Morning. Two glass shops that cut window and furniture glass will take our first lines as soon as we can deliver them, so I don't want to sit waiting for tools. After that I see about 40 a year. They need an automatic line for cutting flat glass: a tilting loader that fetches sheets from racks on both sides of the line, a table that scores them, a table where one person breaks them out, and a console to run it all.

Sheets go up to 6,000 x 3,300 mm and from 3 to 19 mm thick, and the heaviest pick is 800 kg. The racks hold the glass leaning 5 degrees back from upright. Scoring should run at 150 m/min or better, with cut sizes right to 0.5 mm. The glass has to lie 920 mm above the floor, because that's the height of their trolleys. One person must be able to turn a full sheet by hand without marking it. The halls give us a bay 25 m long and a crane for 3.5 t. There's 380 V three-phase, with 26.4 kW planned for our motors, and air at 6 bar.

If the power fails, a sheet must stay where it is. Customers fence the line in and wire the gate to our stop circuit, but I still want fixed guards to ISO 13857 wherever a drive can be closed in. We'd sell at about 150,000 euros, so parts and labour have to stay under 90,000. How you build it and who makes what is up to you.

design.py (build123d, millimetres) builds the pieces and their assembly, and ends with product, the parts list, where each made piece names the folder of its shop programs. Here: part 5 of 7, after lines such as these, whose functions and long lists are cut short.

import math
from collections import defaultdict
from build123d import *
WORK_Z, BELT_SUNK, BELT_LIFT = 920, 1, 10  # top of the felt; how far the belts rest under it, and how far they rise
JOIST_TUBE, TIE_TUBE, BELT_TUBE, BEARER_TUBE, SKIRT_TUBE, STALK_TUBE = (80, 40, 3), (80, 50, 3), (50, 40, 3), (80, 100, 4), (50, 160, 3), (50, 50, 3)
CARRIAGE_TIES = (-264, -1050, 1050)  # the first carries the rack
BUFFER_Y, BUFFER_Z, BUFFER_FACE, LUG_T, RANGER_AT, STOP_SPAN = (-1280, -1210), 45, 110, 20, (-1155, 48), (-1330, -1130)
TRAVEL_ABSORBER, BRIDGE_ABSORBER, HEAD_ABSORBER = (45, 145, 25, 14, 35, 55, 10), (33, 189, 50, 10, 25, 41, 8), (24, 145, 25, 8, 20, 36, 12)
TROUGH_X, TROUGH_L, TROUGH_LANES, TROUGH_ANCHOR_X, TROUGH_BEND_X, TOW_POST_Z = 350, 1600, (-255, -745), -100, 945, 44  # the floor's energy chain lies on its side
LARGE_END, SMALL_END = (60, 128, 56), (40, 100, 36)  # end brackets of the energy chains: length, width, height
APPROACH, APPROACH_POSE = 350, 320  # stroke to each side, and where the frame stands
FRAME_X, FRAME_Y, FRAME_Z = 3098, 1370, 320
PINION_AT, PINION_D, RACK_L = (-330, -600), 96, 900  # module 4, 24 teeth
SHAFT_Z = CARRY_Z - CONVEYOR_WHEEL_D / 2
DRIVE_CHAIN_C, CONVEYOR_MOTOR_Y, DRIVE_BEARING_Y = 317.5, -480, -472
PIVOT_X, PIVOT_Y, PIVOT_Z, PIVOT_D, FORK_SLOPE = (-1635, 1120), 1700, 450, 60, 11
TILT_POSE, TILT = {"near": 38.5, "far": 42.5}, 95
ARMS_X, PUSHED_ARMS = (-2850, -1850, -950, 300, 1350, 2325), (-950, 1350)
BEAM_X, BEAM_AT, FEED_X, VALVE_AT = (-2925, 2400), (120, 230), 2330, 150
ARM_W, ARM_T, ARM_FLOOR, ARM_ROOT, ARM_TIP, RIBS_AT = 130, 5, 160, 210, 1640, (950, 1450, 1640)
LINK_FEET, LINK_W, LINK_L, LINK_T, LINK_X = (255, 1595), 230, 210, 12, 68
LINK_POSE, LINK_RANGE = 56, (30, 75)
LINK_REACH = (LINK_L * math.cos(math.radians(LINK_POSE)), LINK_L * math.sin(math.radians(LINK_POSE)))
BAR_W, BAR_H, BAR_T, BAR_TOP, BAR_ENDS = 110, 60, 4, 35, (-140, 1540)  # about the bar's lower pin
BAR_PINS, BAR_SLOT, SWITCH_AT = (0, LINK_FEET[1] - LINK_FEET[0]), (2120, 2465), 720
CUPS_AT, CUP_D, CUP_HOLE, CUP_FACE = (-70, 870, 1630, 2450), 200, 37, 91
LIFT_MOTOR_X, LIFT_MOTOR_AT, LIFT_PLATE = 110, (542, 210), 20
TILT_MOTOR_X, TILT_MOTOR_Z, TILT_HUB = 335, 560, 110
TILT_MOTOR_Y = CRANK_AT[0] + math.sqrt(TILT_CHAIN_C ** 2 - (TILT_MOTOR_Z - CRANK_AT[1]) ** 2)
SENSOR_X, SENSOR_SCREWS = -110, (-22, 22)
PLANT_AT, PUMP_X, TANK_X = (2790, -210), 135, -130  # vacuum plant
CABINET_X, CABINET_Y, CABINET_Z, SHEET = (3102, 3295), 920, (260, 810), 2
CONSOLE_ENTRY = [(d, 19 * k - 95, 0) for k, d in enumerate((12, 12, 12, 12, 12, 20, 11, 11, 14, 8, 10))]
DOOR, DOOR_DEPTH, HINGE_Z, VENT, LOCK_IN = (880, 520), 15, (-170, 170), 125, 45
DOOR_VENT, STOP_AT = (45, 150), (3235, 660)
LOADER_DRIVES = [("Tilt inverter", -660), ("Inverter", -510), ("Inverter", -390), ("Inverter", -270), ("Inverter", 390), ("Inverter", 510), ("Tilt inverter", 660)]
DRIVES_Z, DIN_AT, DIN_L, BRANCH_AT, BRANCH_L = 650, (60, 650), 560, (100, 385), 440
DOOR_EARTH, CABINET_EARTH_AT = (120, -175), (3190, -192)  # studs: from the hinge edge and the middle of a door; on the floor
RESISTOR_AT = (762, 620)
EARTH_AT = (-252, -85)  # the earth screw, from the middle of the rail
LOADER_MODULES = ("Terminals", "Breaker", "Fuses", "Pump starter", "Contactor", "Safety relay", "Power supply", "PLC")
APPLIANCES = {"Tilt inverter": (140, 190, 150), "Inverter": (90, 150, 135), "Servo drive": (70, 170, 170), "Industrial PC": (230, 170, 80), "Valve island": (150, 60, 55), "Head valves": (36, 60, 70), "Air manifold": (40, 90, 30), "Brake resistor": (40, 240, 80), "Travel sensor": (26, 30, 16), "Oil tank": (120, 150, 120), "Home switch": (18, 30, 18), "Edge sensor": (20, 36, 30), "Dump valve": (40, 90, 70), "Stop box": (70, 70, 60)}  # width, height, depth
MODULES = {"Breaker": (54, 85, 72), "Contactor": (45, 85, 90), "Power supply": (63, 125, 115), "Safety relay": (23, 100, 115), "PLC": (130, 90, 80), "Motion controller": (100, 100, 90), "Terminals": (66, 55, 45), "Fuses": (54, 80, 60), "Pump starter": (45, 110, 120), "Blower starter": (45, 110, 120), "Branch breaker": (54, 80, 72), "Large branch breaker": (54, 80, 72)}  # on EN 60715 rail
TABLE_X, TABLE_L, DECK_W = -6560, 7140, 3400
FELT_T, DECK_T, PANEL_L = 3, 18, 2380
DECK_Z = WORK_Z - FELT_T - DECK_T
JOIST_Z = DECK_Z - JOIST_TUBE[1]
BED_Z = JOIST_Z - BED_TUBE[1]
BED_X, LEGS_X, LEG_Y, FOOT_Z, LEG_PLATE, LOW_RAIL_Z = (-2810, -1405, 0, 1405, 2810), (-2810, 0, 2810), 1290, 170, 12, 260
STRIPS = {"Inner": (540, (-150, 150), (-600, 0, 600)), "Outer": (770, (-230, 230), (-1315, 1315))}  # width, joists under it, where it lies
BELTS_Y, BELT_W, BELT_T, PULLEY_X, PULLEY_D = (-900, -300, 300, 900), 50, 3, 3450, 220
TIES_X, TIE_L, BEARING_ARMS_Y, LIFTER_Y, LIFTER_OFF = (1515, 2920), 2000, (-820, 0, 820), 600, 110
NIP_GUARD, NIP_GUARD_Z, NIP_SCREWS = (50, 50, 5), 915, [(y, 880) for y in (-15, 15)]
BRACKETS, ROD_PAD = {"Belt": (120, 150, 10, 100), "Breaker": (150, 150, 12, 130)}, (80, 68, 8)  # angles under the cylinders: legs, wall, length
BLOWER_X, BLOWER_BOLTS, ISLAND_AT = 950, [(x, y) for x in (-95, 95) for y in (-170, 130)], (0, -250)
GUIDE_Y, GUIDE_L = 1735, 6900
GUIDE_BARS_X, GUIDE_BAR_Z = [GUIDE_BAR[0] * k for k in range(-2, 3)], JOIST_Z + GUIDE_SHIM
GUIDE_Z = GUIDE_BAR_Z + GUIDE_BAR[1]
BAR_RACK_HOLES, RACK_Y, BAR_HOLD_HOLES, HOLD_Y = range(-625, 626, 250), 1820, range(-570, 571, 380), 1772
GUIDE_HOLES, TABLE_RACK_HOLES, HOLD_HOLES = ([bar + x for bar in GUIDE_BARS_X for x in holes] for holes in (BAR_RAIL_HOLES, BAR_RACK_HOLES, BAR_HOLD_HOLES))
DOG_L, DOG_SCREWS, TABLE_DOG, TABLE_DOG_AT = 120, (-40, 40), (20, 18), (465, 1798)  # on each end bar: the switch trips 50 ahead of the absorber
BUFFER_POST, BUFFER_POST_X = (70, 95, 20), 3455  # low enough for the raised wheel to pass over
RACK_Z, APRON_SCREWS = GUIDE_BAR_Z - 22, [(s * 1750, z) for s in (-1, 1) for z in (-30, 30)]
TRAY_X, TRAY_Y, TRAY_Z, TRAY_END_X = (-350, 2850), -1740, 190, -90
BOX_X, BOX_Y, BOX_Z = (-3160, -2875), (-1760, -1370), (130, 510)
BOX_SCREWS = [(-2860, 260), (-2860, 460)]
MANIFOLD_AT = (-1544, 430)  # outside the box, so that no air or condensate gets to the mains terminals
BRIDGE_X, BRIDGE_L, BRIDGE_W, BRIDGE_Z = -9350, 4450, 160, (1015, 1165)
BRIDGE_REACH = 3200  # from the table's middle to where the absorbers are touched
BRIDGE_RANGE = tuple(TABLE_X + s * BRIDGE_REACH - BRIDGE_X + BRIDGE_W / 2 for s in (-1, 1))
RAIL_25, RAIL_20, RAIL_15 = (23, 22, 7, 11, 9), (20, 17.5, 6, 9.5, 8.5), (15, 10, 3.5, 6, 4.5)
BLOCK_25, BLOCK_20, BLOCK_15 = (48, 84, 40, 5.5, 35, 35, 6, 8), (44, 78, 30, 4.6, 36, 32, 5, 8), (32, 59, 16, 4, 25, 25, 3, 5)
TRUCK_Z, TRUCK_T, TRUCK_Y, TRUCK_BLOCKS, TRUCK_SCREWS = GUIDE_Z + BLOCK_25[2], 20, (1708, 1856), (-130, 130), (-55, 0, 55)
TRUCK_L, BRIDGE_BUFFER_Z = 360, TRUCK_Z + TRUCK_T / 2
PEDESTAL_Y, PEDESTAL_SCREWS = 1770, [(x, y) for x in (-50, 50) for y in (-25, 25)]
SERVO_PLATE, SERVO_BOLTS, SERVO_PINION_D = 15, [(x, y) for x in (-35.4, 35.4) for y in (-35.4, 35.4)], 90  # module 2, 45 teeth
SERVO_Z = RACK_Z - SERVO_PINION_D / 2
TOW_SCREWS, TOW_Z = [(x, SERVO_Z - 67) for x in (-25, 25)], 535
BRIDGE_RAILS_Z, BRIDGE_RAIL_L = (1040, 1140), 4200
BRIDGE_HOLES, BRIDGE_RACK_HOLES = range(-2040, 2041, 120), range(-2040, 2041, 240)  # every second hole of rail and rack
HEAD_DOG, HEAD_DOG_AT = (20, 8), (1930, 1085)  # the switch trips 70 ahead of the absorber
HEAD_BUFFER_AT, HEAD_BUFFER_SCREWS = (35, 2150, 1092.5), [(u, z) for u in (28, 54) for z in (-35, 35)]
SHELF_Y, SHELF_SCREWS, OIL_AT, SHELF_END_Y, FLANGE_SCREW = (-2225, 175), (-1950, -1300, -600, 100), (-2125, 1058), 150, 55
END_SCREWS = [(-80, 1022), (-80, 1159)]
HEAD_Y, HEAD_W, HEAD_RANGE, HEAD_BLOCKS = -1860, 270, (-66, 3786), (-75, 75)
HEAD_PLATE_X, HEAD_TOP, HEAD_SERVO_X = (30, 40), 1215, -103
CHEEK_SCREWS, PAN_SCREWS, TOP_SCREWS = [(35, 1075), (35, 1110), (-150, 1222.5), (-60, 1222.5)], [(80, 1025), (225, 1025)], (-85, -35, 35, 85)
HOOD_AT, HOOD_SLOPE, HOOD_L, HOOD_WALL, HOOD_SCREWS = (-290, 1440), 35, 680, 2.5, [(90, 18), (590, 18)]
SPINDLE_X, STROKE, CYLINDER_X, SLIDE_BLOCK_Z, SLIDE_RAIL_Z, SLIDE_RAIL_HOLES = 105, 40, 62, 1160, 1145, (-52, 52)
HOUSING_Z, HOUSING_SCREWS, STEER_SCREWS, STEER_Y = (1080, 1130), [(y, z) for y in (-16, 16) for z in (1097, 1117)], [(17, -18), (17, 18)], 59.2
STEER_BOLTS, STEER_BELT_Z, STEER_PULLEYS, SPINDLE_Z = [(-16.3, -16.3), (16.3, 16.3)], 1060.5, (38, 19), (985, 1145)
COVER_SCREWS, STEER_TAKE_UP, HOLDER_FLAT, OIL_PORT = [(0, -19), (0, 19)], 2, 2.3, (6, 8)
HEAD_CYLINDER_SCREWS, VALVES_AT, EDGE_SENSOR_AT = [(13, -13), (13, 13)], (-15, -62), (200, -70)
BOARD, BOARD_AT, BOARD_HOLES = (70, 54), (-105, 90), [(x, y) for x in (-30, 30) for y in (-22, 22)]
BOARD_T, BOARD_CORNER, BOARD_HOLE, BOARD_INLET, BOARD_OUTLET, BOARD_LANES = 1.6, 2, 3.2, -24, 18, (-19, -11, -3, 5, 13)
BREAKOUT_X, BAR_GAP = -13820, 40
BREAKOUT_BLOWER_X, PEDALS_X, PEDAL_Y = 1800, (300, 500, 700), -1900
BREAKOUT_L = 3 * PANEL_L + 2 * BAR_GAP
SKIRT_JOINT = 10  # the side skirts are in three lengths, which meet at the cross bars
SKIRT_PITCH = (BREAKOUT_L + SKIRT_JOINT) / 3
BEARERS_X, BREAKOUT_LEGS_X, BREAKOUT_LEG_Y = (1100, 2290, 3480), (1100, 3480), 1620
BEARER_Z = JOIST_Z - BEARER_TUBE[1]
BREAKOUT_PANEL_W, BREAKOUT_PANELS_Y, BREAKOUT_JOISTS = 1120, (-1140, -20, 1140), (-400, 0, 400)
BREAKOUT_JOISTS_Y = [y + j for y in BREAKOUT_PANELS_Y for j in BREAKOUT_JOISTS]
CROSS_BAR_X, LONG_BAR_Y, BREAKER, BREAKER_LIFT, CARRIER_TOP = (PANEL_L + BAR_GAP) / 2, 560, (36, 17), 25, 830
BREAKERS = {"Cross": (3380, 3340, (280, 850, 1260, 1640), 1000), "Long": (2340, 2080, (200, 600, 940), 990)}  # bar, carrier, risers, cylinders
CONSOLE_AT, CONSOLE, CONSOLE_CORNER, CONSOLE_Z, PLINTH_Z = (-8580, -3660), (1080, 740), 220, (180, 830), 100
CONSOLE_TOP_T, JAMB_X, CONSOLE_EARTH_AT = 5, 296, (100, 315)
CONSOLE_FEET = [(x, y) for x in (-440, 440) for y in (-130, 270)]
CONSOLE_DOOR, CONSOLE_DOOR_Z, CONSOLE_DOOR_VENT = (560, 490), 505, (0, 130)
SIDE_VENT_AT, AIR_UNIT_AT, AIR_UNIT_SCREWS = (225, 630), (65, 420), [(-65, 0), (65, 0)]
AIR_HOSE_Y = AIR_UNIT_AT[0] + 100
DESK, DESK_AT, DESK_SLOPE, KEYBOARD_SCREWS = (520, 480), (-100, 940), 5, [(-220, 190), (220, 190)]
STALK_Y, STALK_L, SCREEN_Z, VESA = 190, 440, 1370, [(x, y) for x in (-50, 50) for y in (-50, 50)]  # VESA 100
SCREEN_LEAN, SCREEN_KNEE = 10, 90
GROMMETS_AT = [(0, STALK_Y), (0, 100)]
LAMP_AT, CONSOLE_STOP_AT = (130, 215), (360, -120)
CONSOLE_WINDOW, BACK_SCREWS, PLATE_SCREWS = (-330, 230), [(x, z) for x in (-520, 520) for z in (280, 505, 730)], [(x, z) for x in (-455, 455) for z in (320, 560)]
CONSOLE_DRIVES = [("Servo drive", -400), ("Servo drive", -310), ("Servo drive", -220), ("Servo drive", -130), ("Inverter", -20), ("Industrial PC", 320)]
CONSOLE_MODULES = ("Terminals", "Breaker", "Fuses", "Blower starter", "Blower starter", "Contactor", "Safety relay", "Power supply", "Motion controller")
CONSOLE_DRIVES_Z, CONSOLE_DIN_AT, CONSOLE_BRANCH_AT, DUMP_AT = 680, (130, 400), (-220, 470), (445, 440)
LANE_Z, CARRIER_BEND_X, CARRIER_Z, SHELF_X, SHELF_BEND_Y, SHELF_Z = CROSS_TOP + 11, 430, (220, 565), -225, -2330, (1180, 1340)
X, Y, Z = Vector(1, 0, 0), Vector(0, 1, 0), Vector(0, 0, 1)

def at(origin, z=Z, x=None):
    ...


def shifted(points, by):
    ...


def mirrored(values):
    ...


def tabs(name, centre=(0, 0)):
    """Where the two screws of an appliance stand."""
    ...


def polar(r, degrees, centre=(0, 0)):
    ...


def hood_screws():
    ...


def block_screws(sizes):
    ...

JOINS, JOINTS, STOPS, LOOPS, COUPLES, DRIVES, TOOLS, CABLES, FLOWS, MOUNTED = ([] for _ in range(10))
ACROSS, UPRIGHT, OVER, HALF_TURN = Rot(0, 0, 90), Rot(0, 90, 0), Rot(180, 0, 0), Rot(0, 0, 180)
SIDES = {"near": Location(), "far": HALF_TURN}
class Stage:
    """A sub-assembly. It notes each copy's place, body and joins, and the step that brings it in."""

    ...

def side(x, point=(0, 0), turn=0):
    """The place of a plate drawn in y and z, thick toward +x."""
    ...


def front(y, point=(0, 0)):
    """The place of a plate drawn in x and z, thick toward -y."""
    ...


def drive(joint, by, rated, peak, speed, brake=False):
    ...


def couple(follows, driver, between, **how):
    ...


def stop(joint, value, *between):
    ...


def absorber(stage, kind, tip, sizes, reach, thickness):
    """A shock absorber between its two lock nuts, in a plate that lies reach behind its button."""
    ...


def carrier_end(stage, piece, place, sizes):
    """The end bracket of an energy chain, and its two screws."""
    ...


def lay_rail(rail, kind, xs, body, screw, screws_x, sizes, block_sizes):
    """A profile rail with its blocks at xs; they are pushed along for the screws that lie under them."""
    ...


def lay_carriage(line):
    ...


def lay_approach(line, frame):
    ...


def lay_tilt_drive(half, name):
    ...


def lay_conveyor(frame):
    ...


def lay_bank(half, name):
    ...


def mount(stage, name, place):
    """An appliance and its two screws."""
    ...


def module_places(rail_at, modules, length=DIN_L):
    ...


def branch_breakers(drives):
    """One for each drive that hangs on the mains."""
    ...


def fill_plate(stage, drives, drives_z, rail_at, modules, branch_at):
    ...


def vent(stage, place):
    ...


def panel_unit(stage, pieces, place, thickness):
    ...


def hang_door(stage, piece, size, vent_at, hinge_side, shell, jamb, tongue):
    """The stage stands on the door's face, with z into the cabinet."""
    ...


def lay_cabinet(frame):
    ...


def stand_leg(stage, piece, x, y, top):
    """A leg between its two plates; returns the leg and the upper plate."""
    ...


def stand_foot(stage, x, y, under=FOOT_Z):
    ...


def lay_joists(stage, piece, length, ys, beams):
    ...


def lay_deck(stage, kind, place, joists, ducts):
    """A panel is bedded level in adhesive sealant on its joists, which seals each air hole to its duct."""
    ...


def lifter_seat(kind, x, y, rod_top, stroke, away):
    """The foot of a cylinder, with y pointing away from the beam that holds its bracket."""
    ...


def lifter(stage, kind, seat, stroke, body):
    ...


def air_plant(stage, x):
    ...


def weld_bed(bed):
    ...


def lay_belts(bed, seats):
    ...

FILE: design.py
def lay_guides(bed):
    racks = []
    for turn, flip in zip(SIDES.values(), (1, -1)):
        half = bed.within(turn)
        seat, holds = half.within(HALF_TURN), [(x, HOLD_Y) for x in HOLD_HOLES]
        seat.unit([("Guide shim", Pos(*point, JOIST_Z)) for point in holds], Z * 30)
        for x in GUIDE_BARS_X:
            seat.put("Guide bar", Pos(x, 0, GUIDE_BAR_Z), Z * 150)
        seat.unit([("Washer M8", Pos(*point, GUIDE_Z)) for point in holds], Z * 20)
        seat.screws("Cap screw M8x30", Pos(0, 0, GUIDE_Z + 1.6), holds)
        racks.append(half.put("Table rack", front(12 - RACK_Y, (0, RACK_Z)), -Y * 60))
        seat.screws("Cap screw M6x25", Pos(0, RACK_Y, GUIDE_Z), [(x, 0) for x in TABLE_RACK_HOLES])
        blocks = [flip * (BRIDGE_X - BRIDGE_W / 2 - TABLE_X + x) for x in TRUCK_BLOCKS]
        lay_rail(half.within(Pos(0, -GUIDE_Y, GUIDE_Z)), "Table", blocks, "bridge", "Cap screw M6x25", GUIDE_HOLES, RAIL_25, BLOCK_25)
        for s, value in zip((-flip, flip), BRIDGE_RANGE):
            dog, face = Pos(s * (GUIDE_BARS_X[-1] + TABLE_DOG_AT[0]), -TABLE_DOG_AT[1], GUIDE_Z), BRIDGE_REACH + TRUCK_L / 2
            half.put("Table dog", dog, Z * 30)
            half.screws("Countersunk screw M5x25", dog, [(x, 0) for x in DOG_SCREWS], TABLE_DOG[1] - 0.1)
            button = absorber(half, "Bridge", at((s * face, -DECK_W / 2 - 50, BRIDGE_BUFFER_Z), X * -s, Y), BRIDGE_ABSORBER, BUFFER_POST_X - face, BUFFER_POST[2])
            stop("bridge", value, f"Truck plate-{len(racks)}", button)
        apron = side(TABLE_L / 2, (0, BED_Z + 60))
        half.put("Apron", apron, X * 50)
        half.screws("Cap screw M8x20", apron, APRON_SCREWS, 6)
        half.unit([("Nip guard", at((TABLE_L / 2, y, NIP_GUARD_Z), -Z, -Y)) for y in BELTS_Y], Z * 60)
        half.screws("Button screw M5x10", side(TABLE_L / 2 + 6), [(lane + y, z) for lane in BELTS_Y for y, z in NIP_SCREWS])
    carrier_end(bed, "Table chain fixed end", Pos(TRAY_END_X, TRAY_Y, TRAY_Z + 4), LARGE_END)
    return racks


def servo(stage, kind, face, body):
    """A servo with its pinion, screwed to the plate that lies on its face."""
    names = stage.within(face).unit([(f"{kind} servo", Location()), (f"{kind} output", Location(), body)], -Z * 80)
    stage.screws("Cap screw M6x25", face, SERVO_BOLTS, SERVO_PLATE)
    pinion = stage.within(face).put("Servo pinion", way=Z * 50, body=body)
    stage.within(body=body).grub(face, 10, 30, 6, 12)
    stage.within(face).hinge(body)
    return names, pinion


def lay_bridge(line, racks):
    placed, (z0, z1) = line.within(Pos(BRIDGE_X, 0, 0), "bridge"), BRIDGE_Z
    bridge, per_mm = placed.aside(), 360 / (math.pi * SERVO_PINION_D)
    bridge.put("Bridge beam")
    for z in BRIDGE_RAILS_Z:
        lay_rail(bridge.within(side(0, (0, z))), "Bridge", [HEAD_Y + y for y in HEAD_BLOCKS], "head", "Cap screw M5x20", BRIDGE_HOLES, RAIL_20, BLOCK_20)
    for k, (s, value) in enumerate(zip((-1, 1), HEAD_RANGE), 1):
        dog, (x, y, z), face = side(0, (s * HEAD_DOG_AT[0], HEAD_DOG_AT[1])), HEAD_BUFFER_AT, abs(HEAD_Y + value) + HEAD_W / 2 + 4
        bridge.put("Head dog", dog, X * 30)
        bridge.screws("Countersunk screw M5x25", dog, [(u, 0) for u in DOG_SCREWS], HEAD_DOG[1] - 0.1)
        bracket = at((0, s * y, z), X, Z * -s)
        bridge.put("Head buffer angle", bracket, X * 30)
        bridge.screws("Cap screw M8x20", bracket, [(w, u) for u, w in HEAD_BUFFER_SCREWS], 10)
        stop("head", value, f"Head cheek-{k}", absorber(bridge, "Head", at((x, s * face, z), Y * -s, Z), HEAD_ABSORBER, y - face, 10))
    rack_at = Pos(HEAD_SERVO_X + SERVO_PINION_D / 2, 0, z1) * Rot(0, 0, -90)
    rack = bridge.put("Bridge rack", rack_at)
    bridge.screws("Cap screw M6x30", rack_at, [(y, 12) for y in BRIDGE_RACK_HOLES], 17)
    bridge.put("Chain shelf", at((-BRIDGE_W, 0, z1), -Z, -Y), -X * 50)
    bridge.screws("Cap screw M5x16", at((-BRIDGE_W - 4, 0, z1 - 22), -X, Y), [(y, 0) for y in SHELF_SCREWS])
    carrier_end(bridge, "Bridge chain fixed end", at((SHELF_X, SHELF_END_Y, z1), Z, -Y), SMALL_END)
    mount(bridge, "Oil tank", at((-BRIDGE_W, *OIL_AT), -X, -Z))
    for s in (-1, 1):
        bridge.put("Bridge cap", front(s * BRIDGE_L / 2 + 4 * (s > 0)), Y * 30 * s)
        for x, z in END_SCREWS:
            bridge.screws("Cap screw M5x16", at((x, s * (BRIDGE_L / 2 + 4), z), Y * s))
    trucks = [Pos(-BRIDGE_W / 2, 0, 0) * turn for turn in (HALF_TURN, Location())]
    for place in trucks:
        truck = bridge.within(place)
        truck.put("Pedestal", Pos(0, PEDESTAL_Y, TRUCK_Z + TRUCK_T), -Z * 100)
        truck.put("Truck plate", Pos(0, GUIDE_Y, TRUCK_Z), -Z * 100)
        truck.screws("Cap screw M8x120", Pos(0, PEDESTAL_Y, TRUCK_Z) * OVER, PEDESTAL_SCREWS)
        mount(truck, "Home switch", at((0, TABLE_DOG_AT[1], TRUCK_Z), -Z, Y))
    placed.fit("bridge", bridge, Z * 200)
    for name, place, table_rack in zip(SIDES, trucks, racks):
        truck, outer = placed.within(place), TRUCK_Y[1] + SERVO_PLATE
        for x in TRUCK_BLOCKS:
            truck.screws("Cap screw M6x20", Pos(x, GUIDE_Y, TRUCK_Z + TRUCK_T - 7), block_screws(BLOCK_25), reach=X * x + Z * 10)
        unit, face, back = truck.aside(), front(outer, (0, SERVO_Z)), at((0, outer, SERVO_Z), Y, -X)
        unit.put("Servo plate", face)
        motor, pinion = servo(unit, "Bridge", face, f"{name} bridge pinion")
        if name == "near":
            unit.put("Tow arm", Pos(0, TRUCK_Y[1], 0) * HALF_TURN, -Z * 60)
            unit.screws("Cap screw M6x20", front(TRUCK_Y[1] - 4), TOW_SCREWS)
            carrier_end(unit, "Table chain moving end", Pos(0, -TRAY_Y, TOW_Z + 4) * HALF_TURN, LARGE_END)
        truck.fit(f"{name} bridge drive", unit, Y * 250)
        truck.screws("Cap screw M8x30", back, [(x, TRUCK_Z + TRUCK_T / 2 - SERVO_Z) for x in TRUCK_SCREWS])
        couple(f"{name} bridge pinion", "bridge", (pinion, table_rack), ratio=per_mm if name == "far" else -per_mm, unit=True)
    line.joint("bridge", "slide", "bridge", (BRIDGE_X - BRIDGE_W / 2, 0, TRUCK_Z), X, BRIDGE_RANGE)
    drive("bridge", motor, 1010, 3000, 2830, True)
    motor, pinion = lay_head(placed.within(Pos(0, HEAD_Y, 0), "head"))
    placed.joint("head", "slide", "head", (HEAD_PLATE_X[0], HEAD_Y, sum(BRIDGE_Z) / 2), Y, HEAD_RANGE)
    couple("head pinion", "head", (pinion, rack), ratio=per_mm, unit=True)
    drive("head", motor, 250, 750, 2830, True)


def lay_spindle(head):
    slide, (z0, z1) = head.aside("slide"), HOUSING_Z
    axis = slide.within(Pos(SPINDLE_X, 0, 0))
    turning = axis.within(body="spindle")
    housing = axis.put("Spindle housing", Pos(0, 0, z0))
    axis.put("Bearing spacer", Pos(0, 0, z0 + 8), Z * 60)
    rings = [axis.unit([("Spindle bearing outer", Pos(0, 0, z)), ("Spindle bearing inner", Pos(0, 0, z), "spindle")], Z * 20 * s) for z, s in ((z0, -1), (z1 - 8, 1))]
    JOINS.extend([outer, housing, "press"] for outer, _ in rings)
    turning.circlip(12, Location(), z1, turning.put("Spindle", way=-Z * 80, press=[inner for _, inner in rings]))
    axis.put("Bearing cover", Pos(0, 0, z1), Z * 30)
    axis.screws("Cap screw M5x16", Pos(0, 0, z1 + 5), COVER_SCREWS)
    axis.put("Steering plate", Pos(0, 0, z0 - 5), -Z * 120)
    axis.screws("Cap screw M5x16", Pos(0, 0, z0 - 5) * OVER, STEER_SCREWS)
    face = at((0, STEER_Y, z0), -Z, Y)
    motor = axis.unit([("Steering servo", face), ("Steering output", face, "steering pulley")], Z * 50)
    axis.screws("Cap screw M4x12", face, STEER_BOLTS, 5)
    pulleys = []
    for piece, y, body, radius in (("Steering pulley", STEER_Y, "steering pulley", 4), ("Spindle pulley", 0, "spindle", 6)):
        hub = at((0, y, STEER_BELT_Z), -Z, Y)
        pulleys.append(axis.put(piece, hub, -Z * 100, body))
        axis.within(body=body).grub(hub, radius, 11.5, 4, 6)
    couple("steering pulley", "steering", pulleys, belt=axis.put("Steering belt", Pos(0, 0, STEER_BELT_Z) * ACROSS, "wound"))  # endless: it goes on with its pulleys
    tip = SPINDLE_Z[0] - 22
    _, wheel = turning.unit([("Wheel holder", Pos(0, 0, SPINDLE_Z[0])), ("Scoring wheel", at((0, 0, tip), Y))], -Z * 20)
    turning.grub(Location(), HOLDER_FLAT, SPINDLE_Z[0] + 7, 4, 6)
    turning.put("Oil union", Pos(0, 0, SPINDLE_Z[1]), Z * 20)
    slide.put("Head slide", side(CYLINDER_X - 6), -X * 30)
    slide.screws("Cap screw M5x25", at((CYLINDER_X - 6, 0, 0), -X, -Y), HOUSING_SCREWS)
    head.fit("scoring head", slide, X * 100)
    head.within(body="slide").screws("Cap screw M3x16", side(CYLINDER_X + 6, (0, SLIDE_BLOCK_Z)), block_screws(BLOCK_15))
    head.joint("stroke", "slide", "slide", (CYLINDER_X, 0, SLIDE_BLOCK_Z), -Z, (0, STROKE))
    axis.joint("steering", "hinge", "spindle", (0, 0, z0), Z, (-180, 180))
    axis.hinge("steering pulley", (0, STEER_Y, z0))
    drive("steering", motor, 0.6, 1.8, 1800)
    TOOLS.append({"on": wheel, "at": axis.point((0, 0, tip - 2.8)), "payload_kg": 0})


def lay_head(head):
    face, top = side(HEAD_PLATE_X[1]), HEAD_TOP + SERVO_PLATE
    back = head.aside()
    back.put("Head plate", side(HEAD_PLATE_X[0]))
    mount(back, "Home switch", at((HEAD_PLATE_X[0], 0, HEAD_DOG_AT[1]), -X, Z))
    head.fit("head plate", back, X * 50)
    head.screws("Cap screw M5x16", face, [point for y in HEAD_BLOCKS for z in BRIDGE_RAILS_Z for point in shifted(block_screws(BLOCK_20), (y, z))])
    rail = head.within(side(HEAD_PLATE_X[1], (0, SLIDE_RAIL_Z), 90))
    rail.unit([("Slide rail", Location()), ("Slide block", Pos(SLIDE_BLOCK_Z - SLIDE_RAIL_Z, 0, 0), "slide")], Z * 40)
    rail.screws("Cap screw M3x12", Location(), [(x, 0) for x in SLIDE_RAIL_HOLES], RAIL_15[1] - RAIL_15[4])
    lay_spindle(head)
    deck = head.aside()
    deck.put("Head top", Pos(0, 0, HEAD_TOP))
    motor, pinion = servo(deck, "Head", Pos(HEAD_SERVO_X, 0, top) * OVER, "head pinion")
    mount(deck, "Head valves", Pos(*VALVES_AT, top))
    board = deck.within(Pos(*BOARD_AT, top))
    for point in BOARD_HOLES:
        board.put("Board standoff", Pos(*point, 0), Z * 20)
    board.put("Head board", Pos(0, 0, 10), Z * 30)
    board.screws("Cap screw M3x6", Pos(0, 0, 10 + BOARD_T), BOARD_HOLES)
    head.fit("head drive", deck, Z * 100)
    head.screws("Cap screw M5x25", Pos(sum(HEAD_PLATE_X) / 2, 0, top), [(0, y) for y in TOP_SCREWS])
    cylinder = head.unit([("Head cylinder", Pos(CYLINDER_X, 0, top)), ("Head piston", Pos(CYLINDER_X, 0, top), "slide")], Z * 50)
    head.screws("Cap screw M4x90", Pos(CYLINDER_X, 0, top + 39 + STROKE), HEAD_CYLINDER_SCREWS)
    for value in (0, STROKE):
        stop("stroke", value, *cylinder)
    drive("stroke", cylinder, 150, 295, 400)
    cheeks = lambda s, points: [at((x, s * (HEAD_W / 2 + 4), z), Y * s) for x, z in points]
    for s in (-1, 1):
        head.put("Head cheek", front(s * HEAD_W / 2 + 4 * (s > 0)), Y * 30 * s)
        head.unit([("Button screw M5x16", place) for place in cheeks(s, CHEEK_SCREWS)], Y * 25 * s)
    flange = front(-HEAD_W / 2 - 4, (SHELF_X, SHELF_Z[1]))
    head.put("Bridge chain moving end", flange, -Y * 30)
    head.screws("Cap screw M5x10", flange, [(s * FLANGE_SCREW, 0) for s in (-1, 1)], 6)
    tray = head.aside()
    pan = tray.put("Head pan")
    for s in (-1, 1):
        tray.weld_nuts(pan, at((0, s * (HEAD_W / 2 - SHEET), 0), Y * -s, X), [(x, s * z) for x, z in PAN_SCREWS])
    tray.weld_nuts(pan, Pos(*EDGE_SENSOR_AT, 1000) * OVER, tabs("Edge sensor"))
    mount(tray, "Edge sensor", Pos(*EDGE_SENSOR_AT, 1000 + SHEET))
    head.fit("head pan", tray, [-Z * 48, X * 300])
    rim = head.within(Pos(HOOD_AT[0], 0, HOOD_AT[1]) * Rot(0, HOOD_SLOPE, 0))
    cover = rim.aside()
    hood = cover.put("Hood")
    for s in (-1, 1):
        for x, z in HOOD_SCREWS:
            cover.put("Hood nut", at((x, s * HEAD_W / 2, z), Y * -s), Y * -20 * s, glue=hood)
    rim.fit("hood", cover, Z * 300)
    for s in (-1, 1):
        head.unit([("Button screw M5x16", place) for place in cheeks(s, PAN_SCREWS + hood_screws())], Y * 25 * s)
    return motor, pinion

def lay_breakout(line):
    table = line.aside().within(Pos(BREAKOUT_X, 0, 0))
    xs, half_l = mirrored(BREAKOUT_LEGS_X), BREAKOUT_L / 2
    legs = {(x, s): stand_leg(table, "Breakout leg", x, s * BREAKOUT_LEG_Y, BEARER_Z) for x in xs for s in (-1, 1)}
    rails = [table.put("Breakout middle rail" if a == -b else "Breakout end rail", Pos((a + b) / 2, s * (BREAKOUT_LEG_Y - 50), LOW_RAIL_Z), weld=[legs[a, s][0], legs[b, s][0]]) for a, b in zip(xs, xs[1:]) for s in (-1, 1)]
    for x in xs:
        table.put("Breakout cross rail", Pos(x, 0, LOW_RAIL_Z) * ACROSS, weld=[legs[x, s][0] for s in (-1, 1)])
    table.put("Blower plate", Pos(BREAKOUT_BLOWER_X, 0, LOW_RAIL_Z + 50), weld=[table.put("Breakout cross rail", Pos(BREAKOUT_BLOWER_X + x, 0, LOW_RAIL_Z) * ACROSS, weld=rails[4:]) for x in (-160, 160)])
    beams = {x: table.put("Air bearer" if x == BEARERS_X[0] else "Bearer", Pos(x, 0, BEARER_Z + 50) * ACROSS, weld=[legs[x, s][1] for s in (-1, 1) if x in xs]) for x in mirrored(BEARERS_X)}
    table.put("Air spigot", Pos(BEARERS_X[0], 0, BEARER_Z - 50), -Z * 50, weld=beams[BEARERS_X[0]])
    bars = [("first bar", "Cross", Pos(CROSS_BAR_X, 0, 0) * ACROSS), ("second bar", "Cross", Pos(-CROSS_BAR_X, 0, 0) * ACROSS), ("long bar", "Long", Pos(0, LONG_BAR_Y, 0))]
    seats = defaultdict(list)
    for body, kind, place in bars:
        for x, y, _ in ((place * Pos(s * BREAKERS[kind][3], 0, 0)).position for s in (-1, 1)):
            bearer = math.copysign(BEARERS_X[0], x)
            seats[body].append(lifter_seat("Breaker", x, y, CARRIER_TOP - TIE_TUBE[1] - ROD_PAD[2], BREAKER_LIFT, math.copysign(1, x - bearer)))
            table.within(seats[body][-1]).put("Breaker bracket", Pos(0, 40 - LIFTER_OFF, -BRACKETS["Breaker"][2]), Y * 100, weld=beams[bearer])
    joists = lay_joists(table, "Breakout joist", half_l, BREAKOUT_JOISTS_Y, beams)
    skirts = {(s, t): table.put("Side skirt", Pos(s * SKIRT_PITCH, t * (DECK_W / 2 + 25), BEARER_Z + 80), Y * 100 * t, weld=[name for x, name in beams.items() if round(x / SKIRT_PITCH) == s]) for s in (-1, 0, 1) for t in (-1, 1)}
    for s in (-1, 1):
        for t in (-1, 1):
            table.put("Skirt joint", side((s * SKIRT_PITCH - SKIRT_JOINT) / 2, (t * (DECK_W / 2 + 25), BEARER_Z + 80)), Y * 100 * t, weld=[skirts[0, t], skirts[s, t]])
        end = table.put("End skirt", Pos(s * (half_l + 25), 0, BEARER_Z + 80) * ACROSS, X * 100 * s, weld=[skirts[s, -1], skirts[s, 1]] + [name for name, way, _ in joists if way == s])
        for t in (-1, 1):
            table.put("Skirt cap", at((s * (half_l + 25), t * (DECK_W / 2 + 50), BEARER_Z + 80), Y * t, X), Y * 30 * t, weld=end)
    for x, s in legs:
        stand_foot(table, x, s * BREAKOUT_LEG_Y)
    for body, kind, place in bars:
        lifted = table.within(place, body)
        carrier, risers = lifted.aside(), [(x, 0) for x in mirrored(BREAKERS[kind][2])]
        beam = carrier.put(f"{kind} carrier", Pos(0, 0, CARRIER_TOP - 25))
        for s in (-1, 1):
            carrier.put("Rod pad", Pos(s * BREAKERS[kind][3], 0, CARRIER_TOP - TIE_TUBE[1] - ROD_PAD[2]), -Z * 30, weld=beam)
        for x, _ in risers:
            carrier.put("Bar riser", Pos(x, 0, CARRIER_TOP), weld=beam)
        table.fit(body, carrier, [X * math.copysign(200, place.position.X), -Z * 200, Y * 3600] if kind == "Cross" else [-Z * 50, Y * 200, -Z * 690, -X * 4800])
        cylinder = [lifter(table, "Breaker", seat, BREAKER_LIFT, body) for seat in seats[body]][0]
        lifted.put(f"{kind} bar", Pos(0, 0, WORK_Z - FELT_T - BREAKER[1]))
        lifted.screws("Countersunk screw M5x25", Pos(0, 0, WORK_Z - FELT_T - 1.1), risers)
        table.joint(body, "slide", body, place.position + Z * CARRIER_TOP, Z, (0, BREAKER_LIFT))
        for value in (0, BREAKER_LIFT):
            stop(body, value, *cylinder)
        drive(body, cylinder, 9400, 9400, 100)
    for s, t in (corner for corner in skirts if corner[0]):
        box = at((s * SKIRT_PITCH, t * (DECK_W / 2 + 25), BEARER_Z), -Z, Y * t)
        table.within(box).unit([("Stop box", Location()), ("Stop box head", Location())], Z * 30)
        table.screws("Cap screw M5x10", box, tabs("Stop box"), 3)
    air_plant(table, BREAKOUT_BLOWER_X)
    for x in (-1, 0, 1):
        for y in BREAKOUT_PANELS_Y:
            lay_deck(table, "Wide" if x and y > LONG_BAR_Y else "Breakout", Pos(x * (PANEL_L + BAR_GAP), y, DECK_Z), BREAKOUT_JOISTS, joists)
    line.fit("breakout table", table, -X * 500)
    for x in PEDALS_X:
        line.put("Pedal", Pos(BREAKOUT_X + x, PEDAL_Y, 0))


def screen_place():
    return front(STALK_Y - STALK_TUBE[0] / 2, (0, SCREEN_Z - SCREEN_KNEE)) * Rot(-SCREEN_LEAN, 0, 0) * Pos(0, SCREEN_KNEE, 0)


def lay_console(line):
    console, (w, d), (z0, z1) = line.aside().within(Pos(*CONSOLE_AT, 0)), CONSOLE, CONSOLE_Z
    floor = console.put("Console floor", Pos(0, 0, z0 - 8))
    console.put("Console plinth", way=-Z * 50, weld=floor)
    shell = console.put("Console shell", weld=floor)
    for s in (-1, 1):
        console.weld_nuts(shell, front(d / 2 - SHEET), [(x, z) for x, z in BACK_SCREWS if s * x > 0], X * -100 * s, Y * 100)
    console.weld_nuts(shell, side(w / 2 - SHEET, AIR_UNIT_AT) * OVER, AIR_UNIT_SCREWS, -X * 100, Y * 500)
    for x in (-JAMB_X, JAMB_X):
        console.put("Console jamb", front(SHEET + 8 - d / 2, (x, 0)), Y * 900, weld=shell)
    console.put("Earth stud", side(SHEET - w / 2, CONSOLE_EARTH_AT), [X * 100, Y * 500], weld=shell)
    top = console.put("Console top", Pos(0, 0, z1), weld=shell)
    desk = console.within(Pos(0, *DESK_AT) * Rot(DESK_SLOPE, 0, 0))
    stalk = console.put("Screen stalk", Pos(0, STALK_Y, z1 + CONSOLE_TOP_T + STALK_L / 2) * UPRIGHT, weld=top)
    folded_desk = desk.aside()
    folded_desk.weld_nuts(folded_desk.put("Desk", weld=top), Pos(0, 0, -SHEET) * Rot(0, 180, 0), KEYBOARD_SCREWS)
    desk.fit("desk", folded_desk, Z * 200)
    screen = console.within(screen_place())
    screen.put("Screen bracket", way=Z * 50, weld=stalk)
    face = at((0, -d / 2 - DOOR_DEPTH, CONSOLE_DOOR_Z), Y, -X)
    for x, y in CONSOLE_FEET:
        stand_foot(console, x, y, z0 - 8)
    for point in GROMMETS_AT:
        console.put("Grommet", Pos(*point, z1), -Z * 20, glue=top)
    console.put("Grommet", at((w / 2, AIR_HOSE_Y, AIR_UNIT_AT[1]), -X), -Z * 20, glue=shell)
    vent(console, at((w / 2, *SIDE_VENT_AT), -X, -Y))
    panel_unit(console, ("Lamp pole", "Signal lamp"), Pos(*LAMP_AT, z1 + CONSOLE_TOP_T), CONSOLE_TOP_T)
    panel_unit(console, ("Stop button", "Stop button head"), Pos(*CONSOLE_STOP_AT, z1 + CONSOLE_TOP_T), CONSOLE_TOP_T)
    back = console.aside().within(front(d / 2 + SHEET))
    back.put("Console cable entry", Pos(*CONSOLE_WINDOW, 0), -Z * 40, glue=back.put("Console back"))
    for point in PLATE_SCREWS:
        back.put("Console spacer", Pos(*point, SHEET))
    back.put("Console plate", Pos(0, 0, SHEET + 15))
    back.screws("Cap screw M6x25", at((0, 0, 0), -Z, -X), PLATE_SCREWS)
    fill_plate(back.within(Pos(0, 0, SHEET + 18)), CONSOLE_DRIVES, CONSOLE_DRIVES_Z, CONSOLE_DIN_AT, CONSOLE_MODULES, CONSOLE_BRANCH_AT)
    mount(back, "Dump valve", Pos(*DUMP_AT, SHEET + 18))
    console.fit("console back", back, Y * 250)
    console.screws("Cap screw M5x10", at((0, d / 2 + SHEET, 0), Y, -X), BACK_SCREWS)
    console.put("Air unit", side(w / 2, AIR_UNIT_AT), X * 50)
    console.screws("Cap screw M5x10", side(w / 2 + 3, AIR_UNIT_AT), AIR_UNIT_SCREWS)
    desk.put("Keyboard", way=Z * 50)
    desk.screws("Cap screw M5x16", Pos(0, 0, 6), KEYBOARD_SCREWS)
    screen.put("Screen", Pos(0, 0, 4), Z * 50)
    screen.screws("Cap screw M4x10", OVER, VESA)
    hang_door(console.within(face), "Console door", CONSOLE_DOOR, CONSOLE_DOOR_VENT, 1, shell, shell, "Lock tongue")
    line.fit("console", console, -Y * 500)


def lay_line():
    line = Stage("ground")
    lay_carriage(line)
    frame = line.within(Pos(0, APPROACH_POSE, 0), "frame")
    lay_approach(line, frame)
    for name, turn in SIDES.items():
        lay_tilt_drive(frame.within(turn), name)
    lay_cabinet(frame)
    lay_conveyor(frame)
    for name, turn in SIDES.items():
        lay_bank(frame.within(turn), name)
    bed = line.aside().within(Pos(TABLE_X, 0, 0))
    seats, ducts = weld_bed(bed)
    for x in LEGS_X:
        for s in (-1, 1):
            stand_foot(bed, x, s * LEG_Y)
    lay_belts(bed, seats)
    air_plant(bed, BLOWER_X)
    bed.put("Side box", way=-Y * 100)
    bed.screws("Cap screw M6x20", front(BOX_Y[1] - 4), BOX_SCREWS)
    mount(bed, "Air manifold", at((BOX_X[0], *MANIFOLD_AT), -X, -Y))
    racks = lay_guides(bed)
    for kind, (_, joists, ys) in STRIPS.items():
        for place in (Pos(x * PANEL_L, y, DECK_Z) for y in ys for x in (-1, 0, 1)):
            lay_deck(bed, kind, place, joists, ducts)
    line.fit("scoring table", bed, -X * 500)
    lay_bridge(line, racks)
    lay_breakout(line)
    lay_console(line)
    return line.steps


# ---------------------------------------------------------------- cables and hoses

POWER, SERVO, SIGNAL, EARTH = LEADS = "black rubber", "black plastic", "dark grey plastic", "green and yellow plastic"
VACUUM, AIR, OIL, CARRIER = "#141416 rubber", "#1c2b40 plastic", "grey plastic", "#141416 plastic"


def cable(d, finish, *legs, bend=0):
    """Each leg is a stage and the corners that it carries; a corner may end in its own bend radius."""
    corners = [(stage.body, Vector(stage.point(corner[:3])), max(bend, 3.2 * d, *corner[3:])) for stage, *points in legs for corner in points]
    ways = [(b - a).normalized() for (_, a, _), (_, b, _) in zip(corners, corners[1:])]
    through = []
    for (body, point, radius), before, after in zip(corners, ways[:1] + ways, ways + ways[-1:]):
        reach = radius * (after - before).length / (after + before).length
        for spot, way in ((point - before * reach, before), (point + after * reach, after))[reach < 0.5:]:
            through.append([body, [round(v, 1) for v in spot], [round(v, 3) for v in way]])
    CABLES.append({"d": d, "finish": finish, "through": through})


def wire_plate(panel, drives, drives_z, rail_at, modules, branch_at):
    """Links the rail's modules, and feeds each drive from the contactor through its own breaker; returns the place of each lower terminal."""
    xs, (_, z) = module_places(rail_at, modules), rail_at
    tops = [(x, z + MODULES[name][1] / 2, 22) for x, name in zip(xs, modules)]
    for (x0, top0, depth), (x1, top1, _) in zip(tops, tops[1:]):
        cable(4, POWER, (panel, (x0 + 3, top0, depth), (x0 + 3, z + 85, depth), (x1 - 3, z + 85, depth), (x1 - 3, top1, depth)))
    [(x, lug)] = shifted([EARTH_AT], rail_at)
    cable(4, EARTH, (panel, (x, 2 * z - tops[0][1], 12), (x, lug + 45, 12), (x, lug + 25, 3), (x, lug + 15, 3)))
    branches, half = module_places(branch_at, branch_breakers(drives), BRANCH_L), MODULES["Branch breaker"][1] / 2
    (x, top, _), low = tops[modules.index("Contactor")], min(z - 85, branch_at[1] - 80)
    cable(10, POWER, (panel, (x, 2 * z - top, 45), (x, z - 85, 45), (x, z - 85, 135), (branches[-1], low, 135), (branches[-1], low, 40), (branches[-1], branch_at[1] - half, 40)))
    for x0, x1 in zip(branches, branches[1:]):  # the breakers' bus bar
        cable(4, POWER, (panel, (x0 + 8, branch_at[1] - half, 22), (x0 + 8, branch_at[1] - half - 20, 22), (x1 - 8, branch_at[1] - half - 20, 22), (x1 - 8, branch_at[1] - half, 22)))
    for k, ((name, x), start) in enumerate(zip(drives, branches)):
        edge, depth = drives_z - APPLIANCES[name][1] / 2, 12 + 9 * (k % 5)
        aside = [(start, edge - 45, depth), (x - 22, edge - 45, depth)] * (abs(start - x + 22) > 55)
        cable(8, POWER, (panel, (start, branch_at[1] + half, depth), *aside, (x - 22, edge, depth)))
    for name, x in drives[len(branches):]:
        source, top, _ = tops[modules.index("Power supply")]
        cable(5, POWER, (panel, (source, top, 50), (source, z + 135, 50), (x, z + 135, 50), (x, drives_z - APPLIANCES[name][1] / 2, 50)))
    return [(x, drives_z - APPLIANCES[name][1] / 2, APPLIANCES[name][2] - 32) for name, x in drives], [(x, 2 * z - top, 22) for x, top, _ in tops]


def wire_bank(half, name, feeds):
    """feeds are the ways from the cabinet and the tank into the lanes along this side of the frame."""
    bank = half.within(Pos(0, -PIVOT_Y, PIVOT_Z) * Rot(TILT_POSE[name], 0, 0), f"{name} bank")
    bars = [bank.within(Pos(x, *polar(LINK_L, LINK_POSE, (LINK_FEET[0], LINK_W))), f"{name} bar {k + 1}") for k, x in enumerate(ARMS_X)]
    over_pivot = lambda x, lane: [(half, (x, lane, LANE_Z), (x, -1305, 485), (x, -1490, 485), (x, -1610, 340), (x, -1740, 400)), (bank, (x, 30, 145))]
    cable(14, POWER, *feeds(0, -1200), (half, (150, -1200, LANE_Z), (150, -560, LANE_Z), (TILT_MOTOR_X + 135, -560, 490), (TILT_MOTOR_X + 135, TILT_MOTOR_Y - 530, 490)))  # round the chain's guard
    cable(11, POWER, *feeds(1, -1220), *over_pivot(35, -1220), (bank, (35, 340, 145), (35, 340, 372), (35, LIFT_MOTOR_AT[0] + 280, 372), (35, LIFT_MOTOR_AT[0] + 280, LIFT_MOTOR_AT[1] + 123)))
    cable(5, SIGNAL, *feeds(2, -1235), *over_pivot(ARMS_X[3] + 70, -1235), (bank, (ARMS_X[3] + 70, 1150, 145)), (bars[3], (70, SWITCH_AT, 55), (13, SWITCH_AT, 55)))
    cable(5, SIGNAL, *feeds(3, -1245), (half, (-40, -1245, LANE_Z), (-40, -1305, 478), (-40, -1480, 478), (SENSOR_X, -1520, 478), (SENSOR_X, -1520, FRAME_Z + 89)))
    cable(32, VACUUM, *feeds(5, -1160), (half, (2880, -1445, 490), (2120, -1470, 510), (2120, -1500, 290), (2350, -1560, 290)), (bank, (FEED_X, BEAM_AT[0], 0), (FEED_X, BEAM_AT[0], ARM_FLOOR - 25)))
    back, first = VALVE_AT - 18, ARMS_X[3] + 9
    cable(5, SIGNAL, *feeds(4, -1252), over_pivot(first, -1252)[0], (bank, (first, 0, 130), (first, 0, 322), (first, back, 322)))
    for a, b in zip(ARMS_X, ARMS_X[1:]):
        cable(5, SIGNAL, (bank, (a + 16, back, 345), (a + 16, 42, 345), (a + 16, 42, 303), (b - 16, 42, 303), (b - 16, 42, 345), (b - 16, back, 345)))
    for x, bar in zip(ARMS_X, bars):
        tee = BAR_TOP - 43
        cable(10, VACUUM, (bank, (x, back, 322), (x, 60, 322), (x, 60, LINK_W + LINK_REACH[1] + tee)), (bar, (0, CUPS_AT[0] - 14, tee)))  # its loop lets the bar swing
        for a, b in zip(CUPS_AT, CUPS_AT[1:]):
            cable(10, VACUUM, (bar, (0, a + 14, tee), (0, a + 25, tee), (0, a + 55, -19), (0, b - 55, -19), (0, b - 25, tee), (0, b - 14, tee)))


def floor_lanes(out):
    """Where the two runs and the bend of the floor's energy chain lie, so far outside its middle."""
    return TROUGH_LANES[0] + out, TROUGH_LANES[1] - out, TROUGH_BEND_X + out


def wire_loader(line, outlet):
    frame, car = line.within(Pos(0, APPROACH_POSE, 0), "frame"), line.within(body="carriage")
    panel = frame.within(side(CABINET_X[0] + SHEET + 18))
    drives, modules = wire_plate(panel, LOADER_DRIVES, DRIVES_Z, DIN_AT, LOADER_MODULES, BRANCH_AT)
    terminals, _, _, starter, _, relay, supply, plc = modules
    beside = lambda point, by: (point[0] + by, *point[1:])
    out = lambda start, slot, level=455: (panel, start, (start[0], level, max(start[2], 60)), (slot, level, 45), (slot, level, -100))
    lane = lambda start, slot, y: [out(start, slot), (frame, (2250 + abs(slot), slot, 455), (2250 + abs(slot), y, LANE_Z))]
    stud, [lug] = (*CABINET_EARTH_AT, CABINET_Z[0] + SHEET + 10), shifted([EARTH_AT], DIN_AT)
    valves = (PLANT_AT[0] + TANK_X, PLANT_AT[1], 695)
    for (name, turn), s, (tilt, lift) in zip(SIDES.items(), (-1, 1), (drives[:2], drives[:-3:-1])):
        starts = [(tilt, s * 660), (lift, s * 630), (beside(plc, s * 50), s * 612), (beside(plc, s * 40), s * 603), (beside(plc, s * 30), s * 595)]
        hose = [(valves[0], -800, 490), (2880, -1100, 490)] if s < 0 else [(valves[0], 380, 490), (valves[0], 1160, 437), (-300, 1160, 437), (-470, 1205, 437), (-620, 1205, 437), (-790, 1160, 437), (-2570, 1160, 437), (-2720, 1160, 490), (-2880, 1160, 490)]
        tank = [(frame, (valves[0], valves[1] + s * 110, valves[2]), (valves[0], valves[1] + s * 290, valves[2]), *hose)]
        wire_bank(frame.within(turn), name, lambda k, y: lane(*starts[k], -s * y) if k < 5 else tank)
        cable(5, SIGNAL, (panel, beside(relay, s * 5), (relay[0] + s * 5, 510, 22), (s * 700, 510, 135), (s * 840, 510, 113), (s * 840, STOP_AT[1], 113), (s * (CABINET_Y - 45), STOP_AT[1], 113)))
        cable(8, POWER, (panel, (tilt[0] + s * 50, tilt[1], 55), (tilt[0] + s * 50, 520, 55), (s * (RESISTOR_AT[0] - 20), 520, 55)))
        leaf, fan = panel.within(body=f"{name} door"), s * (DOOR[0] / 2 + 3 + DOOR_VENT[0])
        cable(4, SIGNAL, (panel, beside(supply, s * 15), (supply[0] + s * 15, 525, 22), (s * 480, 525, 22), (s * 480, 405, 22), (s * 880, 405, 22), (s * 880, 400, 130)), (leaf, (s * 800, 400, 180), (fan, 500, 180), (fan, 623, 180)))
        door_stud = (CABINET_X[1] + DOOR_DEPTH - SHEET - 10, s * (DOOR[0] + 3 - DOOR_EARTH[0]), sum(CABINET_Z) / 2 + DOOR_EARTH[1])
        cable(4, EARTH, (frame, (stud[0], stud[1] + s * 5, stud[2] - 4), (stud[0], s * 870, stud[2] - 4), (stud[0], s * 870, door_stud[2]), (stud[0], *door_stud[1:]), (stud[0] + 40, *door_stud[1:])), (frame.within(body=f"{name} door"), door_stud))
    cable(4, EARTH, (panel, (lug[0], lug[1] - 5, 3), (lug[0], lug[1] - 25, 3), (lug[0], lug[1] - 25, 70)), (frame, stud))
    cable(11, POWER, *lane(drives[2], -580, -1160), (frame, (1812, -1160, LANE_Z), (1812, -600, LANE_Z), (1812, -600, SHAFT_Z - 220), (1812, CONVEYOR_MOTOR_Y + 35, SHAFT_Z - 220)))
    cable(11, POWER, *lane(drives[3], -555, -1183), (frame, (-530, -1183, LANE_Z), (-530, -825, LANE_Z), (PINION_AT[0] - 123, -825, LANE_Z)))
    cable(9, POWER, out(starter, -535, 442), (frame, (2925, -535, 442), (2925, -535, 720), (2925, -125, 720), (2925, -125, 668)))
    cable(6, SIGNAL, out(plc, -520, 470), (frame, (2790, -520, 470), (2790, -520, 700), (2790, valves[1], 700), (valves[0] + 45, valves[1], 700)))
    cable(25, VACUUM, (frame, (PLANT_AT[0] + PUMP_X - 110, -320, 561), (valves[0] + 110, -320, 561)))
    # a rolling loop lies between frame and carriage, and another on the floor between the rails
    loop = lambda y, k: [(frame, (-780 + 30 * k, y, LANE_Z), (-780 + 30 * k, -300, LANE_Z), (-780 + 30 * k, -300, 255)), (car, (-780 + 30 * k, 900 + 30 * k, 255), (-920 - 25 * k, 900 + 30 * k, 255))]
    cable(11, POWER, *lane(drives[4], 580, 1262), *loop(1262, 0), (car, (-920, 100, 240), (1350, 100, 240), (1350, -35, 240)))
    cable(4, SIGNAL, *lane(beside(plc, 10), 567, 1314), *loop(1314, -1), (car, (-895, RANGER_AT[0], 240), (18, RANGER_AT[0], 240), (18, RANGER_AT[0], RANGER_AT[1] + 13)))
    for k, (d, finish, start, slot, y) in enumerate([(20, POWER, terminals, 550, 1285), (8, SIGNAL, relay, 525, 1305)], 1):
        (back, near, bend), z = floor_lanes(30 * k - 45), SHEET + d / 2 + 4
        cable(d, finish, *lane(start, slot, y), *loop(y, k), (car, (-920 - 25 * k, back, 255), (-1190, back, 255), (-1190, back, z + 6), (CARRIAGE_TIES[1] + 100, back, z + 6)),
              (line, (bend, back, z, 200), (bend, near, z, 200), (-3900, near, z), (-4600, -940 - 25 * k, outlet(k)[2]), (outlet(k)[0], -940 - 25 * k, outlet(k)[2]), outlet(k)))
    for back, near, bend in map(floor_lanes, (-36, 36)):  # the side bands of the floor's energy chain, without their links
        cable(20, CARRIER, (car, (CARRIAGE_TIES[1] + 22, back, 22)), (line, (bend, back, 22, 200), (bend, near, 22, 200), (TROUGH_ANCHOR_X + 22, near, 22)))


def wire_console(line):
    console = line.within(Pos(*CONSOLE_AT, 0))
    panel, top = console.within(front(CONSOLE[1] / 2 - 18)), CONSOLE_Z[1] + CONSOLE_TOP_T
    (*drives, pc), modules = wire_plate(panel, CONSOLE_DRIVES, CONSOLE_DRIVES_Z, CONSOLE_DIN_AT, CONSOLE_MODULES, CONSOLE_BRANCH_AT)
    terminals, _, _, first_blower, second_blower, _, relay, supply, controller = modules
    under = lambda start, by, level: (panel, (start[0] + by, *start[1:]), (start[0] + by, level, start[2]), (start[0] + by, level, 200))
    cable(8, SIGNAL, under(pc, -80, 555), (console, (60, 142, 740), (0, STALK_Y, 780), (0, STALK_Y, top + STALK_L + 20)), (console.within(screen_place()), (0, 90, -40), (0, 90, 4)))
    cable(5, SIGNAL, under(pc, -50, 555), (console, (80, 100, 740), (0, 100, 780), (0, 100, 890), (60, 165, 900), (60, 165, 974), (60, 118, 970)))
    cable(6, SIGNAL, (panel, (pc[0] + 40, *pc[1:]), (pc[0] + 40, 2 * CONSOLE_DIN_AT[1] - controller[1], pc[2])))
    cable(5, SIGNAL, under(relay, 0, 310), (console, (*CONSOLE_STOP_AT, 400), (*CONSOLE_STOP_AT, top - 47)))
    cable(5, SIGNAL, under(controller, 30, 310), (console, (380, 142, 780), (*LAMP_AT, 780), (*LAMP_AT, top - 13)))
    cable(4, SIGNAL, under(supply, 15, 310), (console, (520, SIDE_VENT_AT[0], 400), (520, SIDE_VENT_AT[0], SIDE_VENT_AT[1] - 62)))
    cable(4, SIGNAL, under(supply, -15, 310), (console, (-240, -250, 300)), (console.within(body="console door"), (-200, -360, 400), (0, -360, 450), (0, -360, 573)))
    (y, z), wall, [lug] = CONSOLE_EARTH_AT, SHEET - CONSOLE[0] / 2, shifted([EARTH_AT], CONSOLE_DIN_AT)
    door_stud = (DOOR_EARTH[0] - CONSOLE_DOOR[0] / 2, SHEET + 10 - DOOR_DEPTH - CONSOLE[1] / 2, CONSOLE_DOOR_Z + DOOR_EARTH[1])
    cable(4, EARTH, (panel, (lug[0] - 5, lug[1], 3), (lug[0] - 50, lug[1], 3)), (console, (lug[0] - 50, y, z), (wall + 10, y, z)))
    cable(4, EARTH, (console, (wall + 6, y - 6, z), (wall + 6, -100, z), (door_stud[0], -100, door_stud[2])), (console.within(body="console door"), door_stud))
    inlet, outlet = (DUMP_AT[0], DUMP_AT[1] - 15, APPLIANCES["Dump valve"][2]), (DUMP_AT[0], DUMP_AT[1] - 45, 45)
    cable(10, AIR, (console, (580, AIR_UNIT_AT[0] + 55, AIR_UNIT_AT[1]), (580, AIR_HOSE_Y, AIR_UNIT_AT[1]), (DUMP_AT[0], AIR_HOSE_Y, AIR_UNIT_AT[1])), (panel, inlet))
    cable(4, SIGNAL, (panel, (relay[0] + 6, *relay[1:]), (relay[0] + 6, 325, 22), (DUMP_AT[0] - 16, 325, 22), (DUMP_AT[0] - 16, outlet[1], 22)))
    trunk = [(POWER, start) for start in (*drives, terminals, first_blower, second_blower)] + [(SIGNAL, controller), (SIGNAL, (relay[0] - 6, *relay[1:])), (AIR, outlet)]
    for k, ((finish, start), (d, place, _)) in enumerate(zip(trunk, CONSOLE_ENTRY)):
        slot, floor, entry = CONSOLE_WINDOW[0] + place, d / 2, (TABLE_X + BOX_X[0], BOX_Y[1] - 10 - sum(size + 2 for size, *_ in CONSOLE_ENTRY[:k]) - d / 2, LOW_RAIL_Z + 61)
        inside = (panel, start, (start[0], 230, max(start[2], 90)), (slot, 230, 65))
        cable(d, finish, inside, (console, (slot, 450, 230), (slot - 350, 520 + 15 * k, floor)),
              (line, (-12600 + 20 * k, -2150 + 15 * k, floor), (-12600 + 20 * k, -1680, entry[2] + 4), (-12600 + 20 * k, *entry[1:]), *([entry] if finish != AIR else [(entry[0] - 18, *entry[1:]), (entry[0] - 18, MANIFOLD_AT[0], MANIFOLD_AT[1] - 45)])))


def from_manifold(outlet, lane, x):
    """From one of the manifold's three outlets over the cables, and down into a lane at x."""
    start = (BOX_X[0] - 18, MANIFOLD_AT[0] + 20, MANIFOLD_AT[1] + 25 * (outlet - 1))
    return start, (start[0], BOX_Y[1], start[2]), (start[0], lane, start[2] - 45), (x - math.copysign(90, x - start[0]), lane, start[2] - 45), (x, lane, 320)
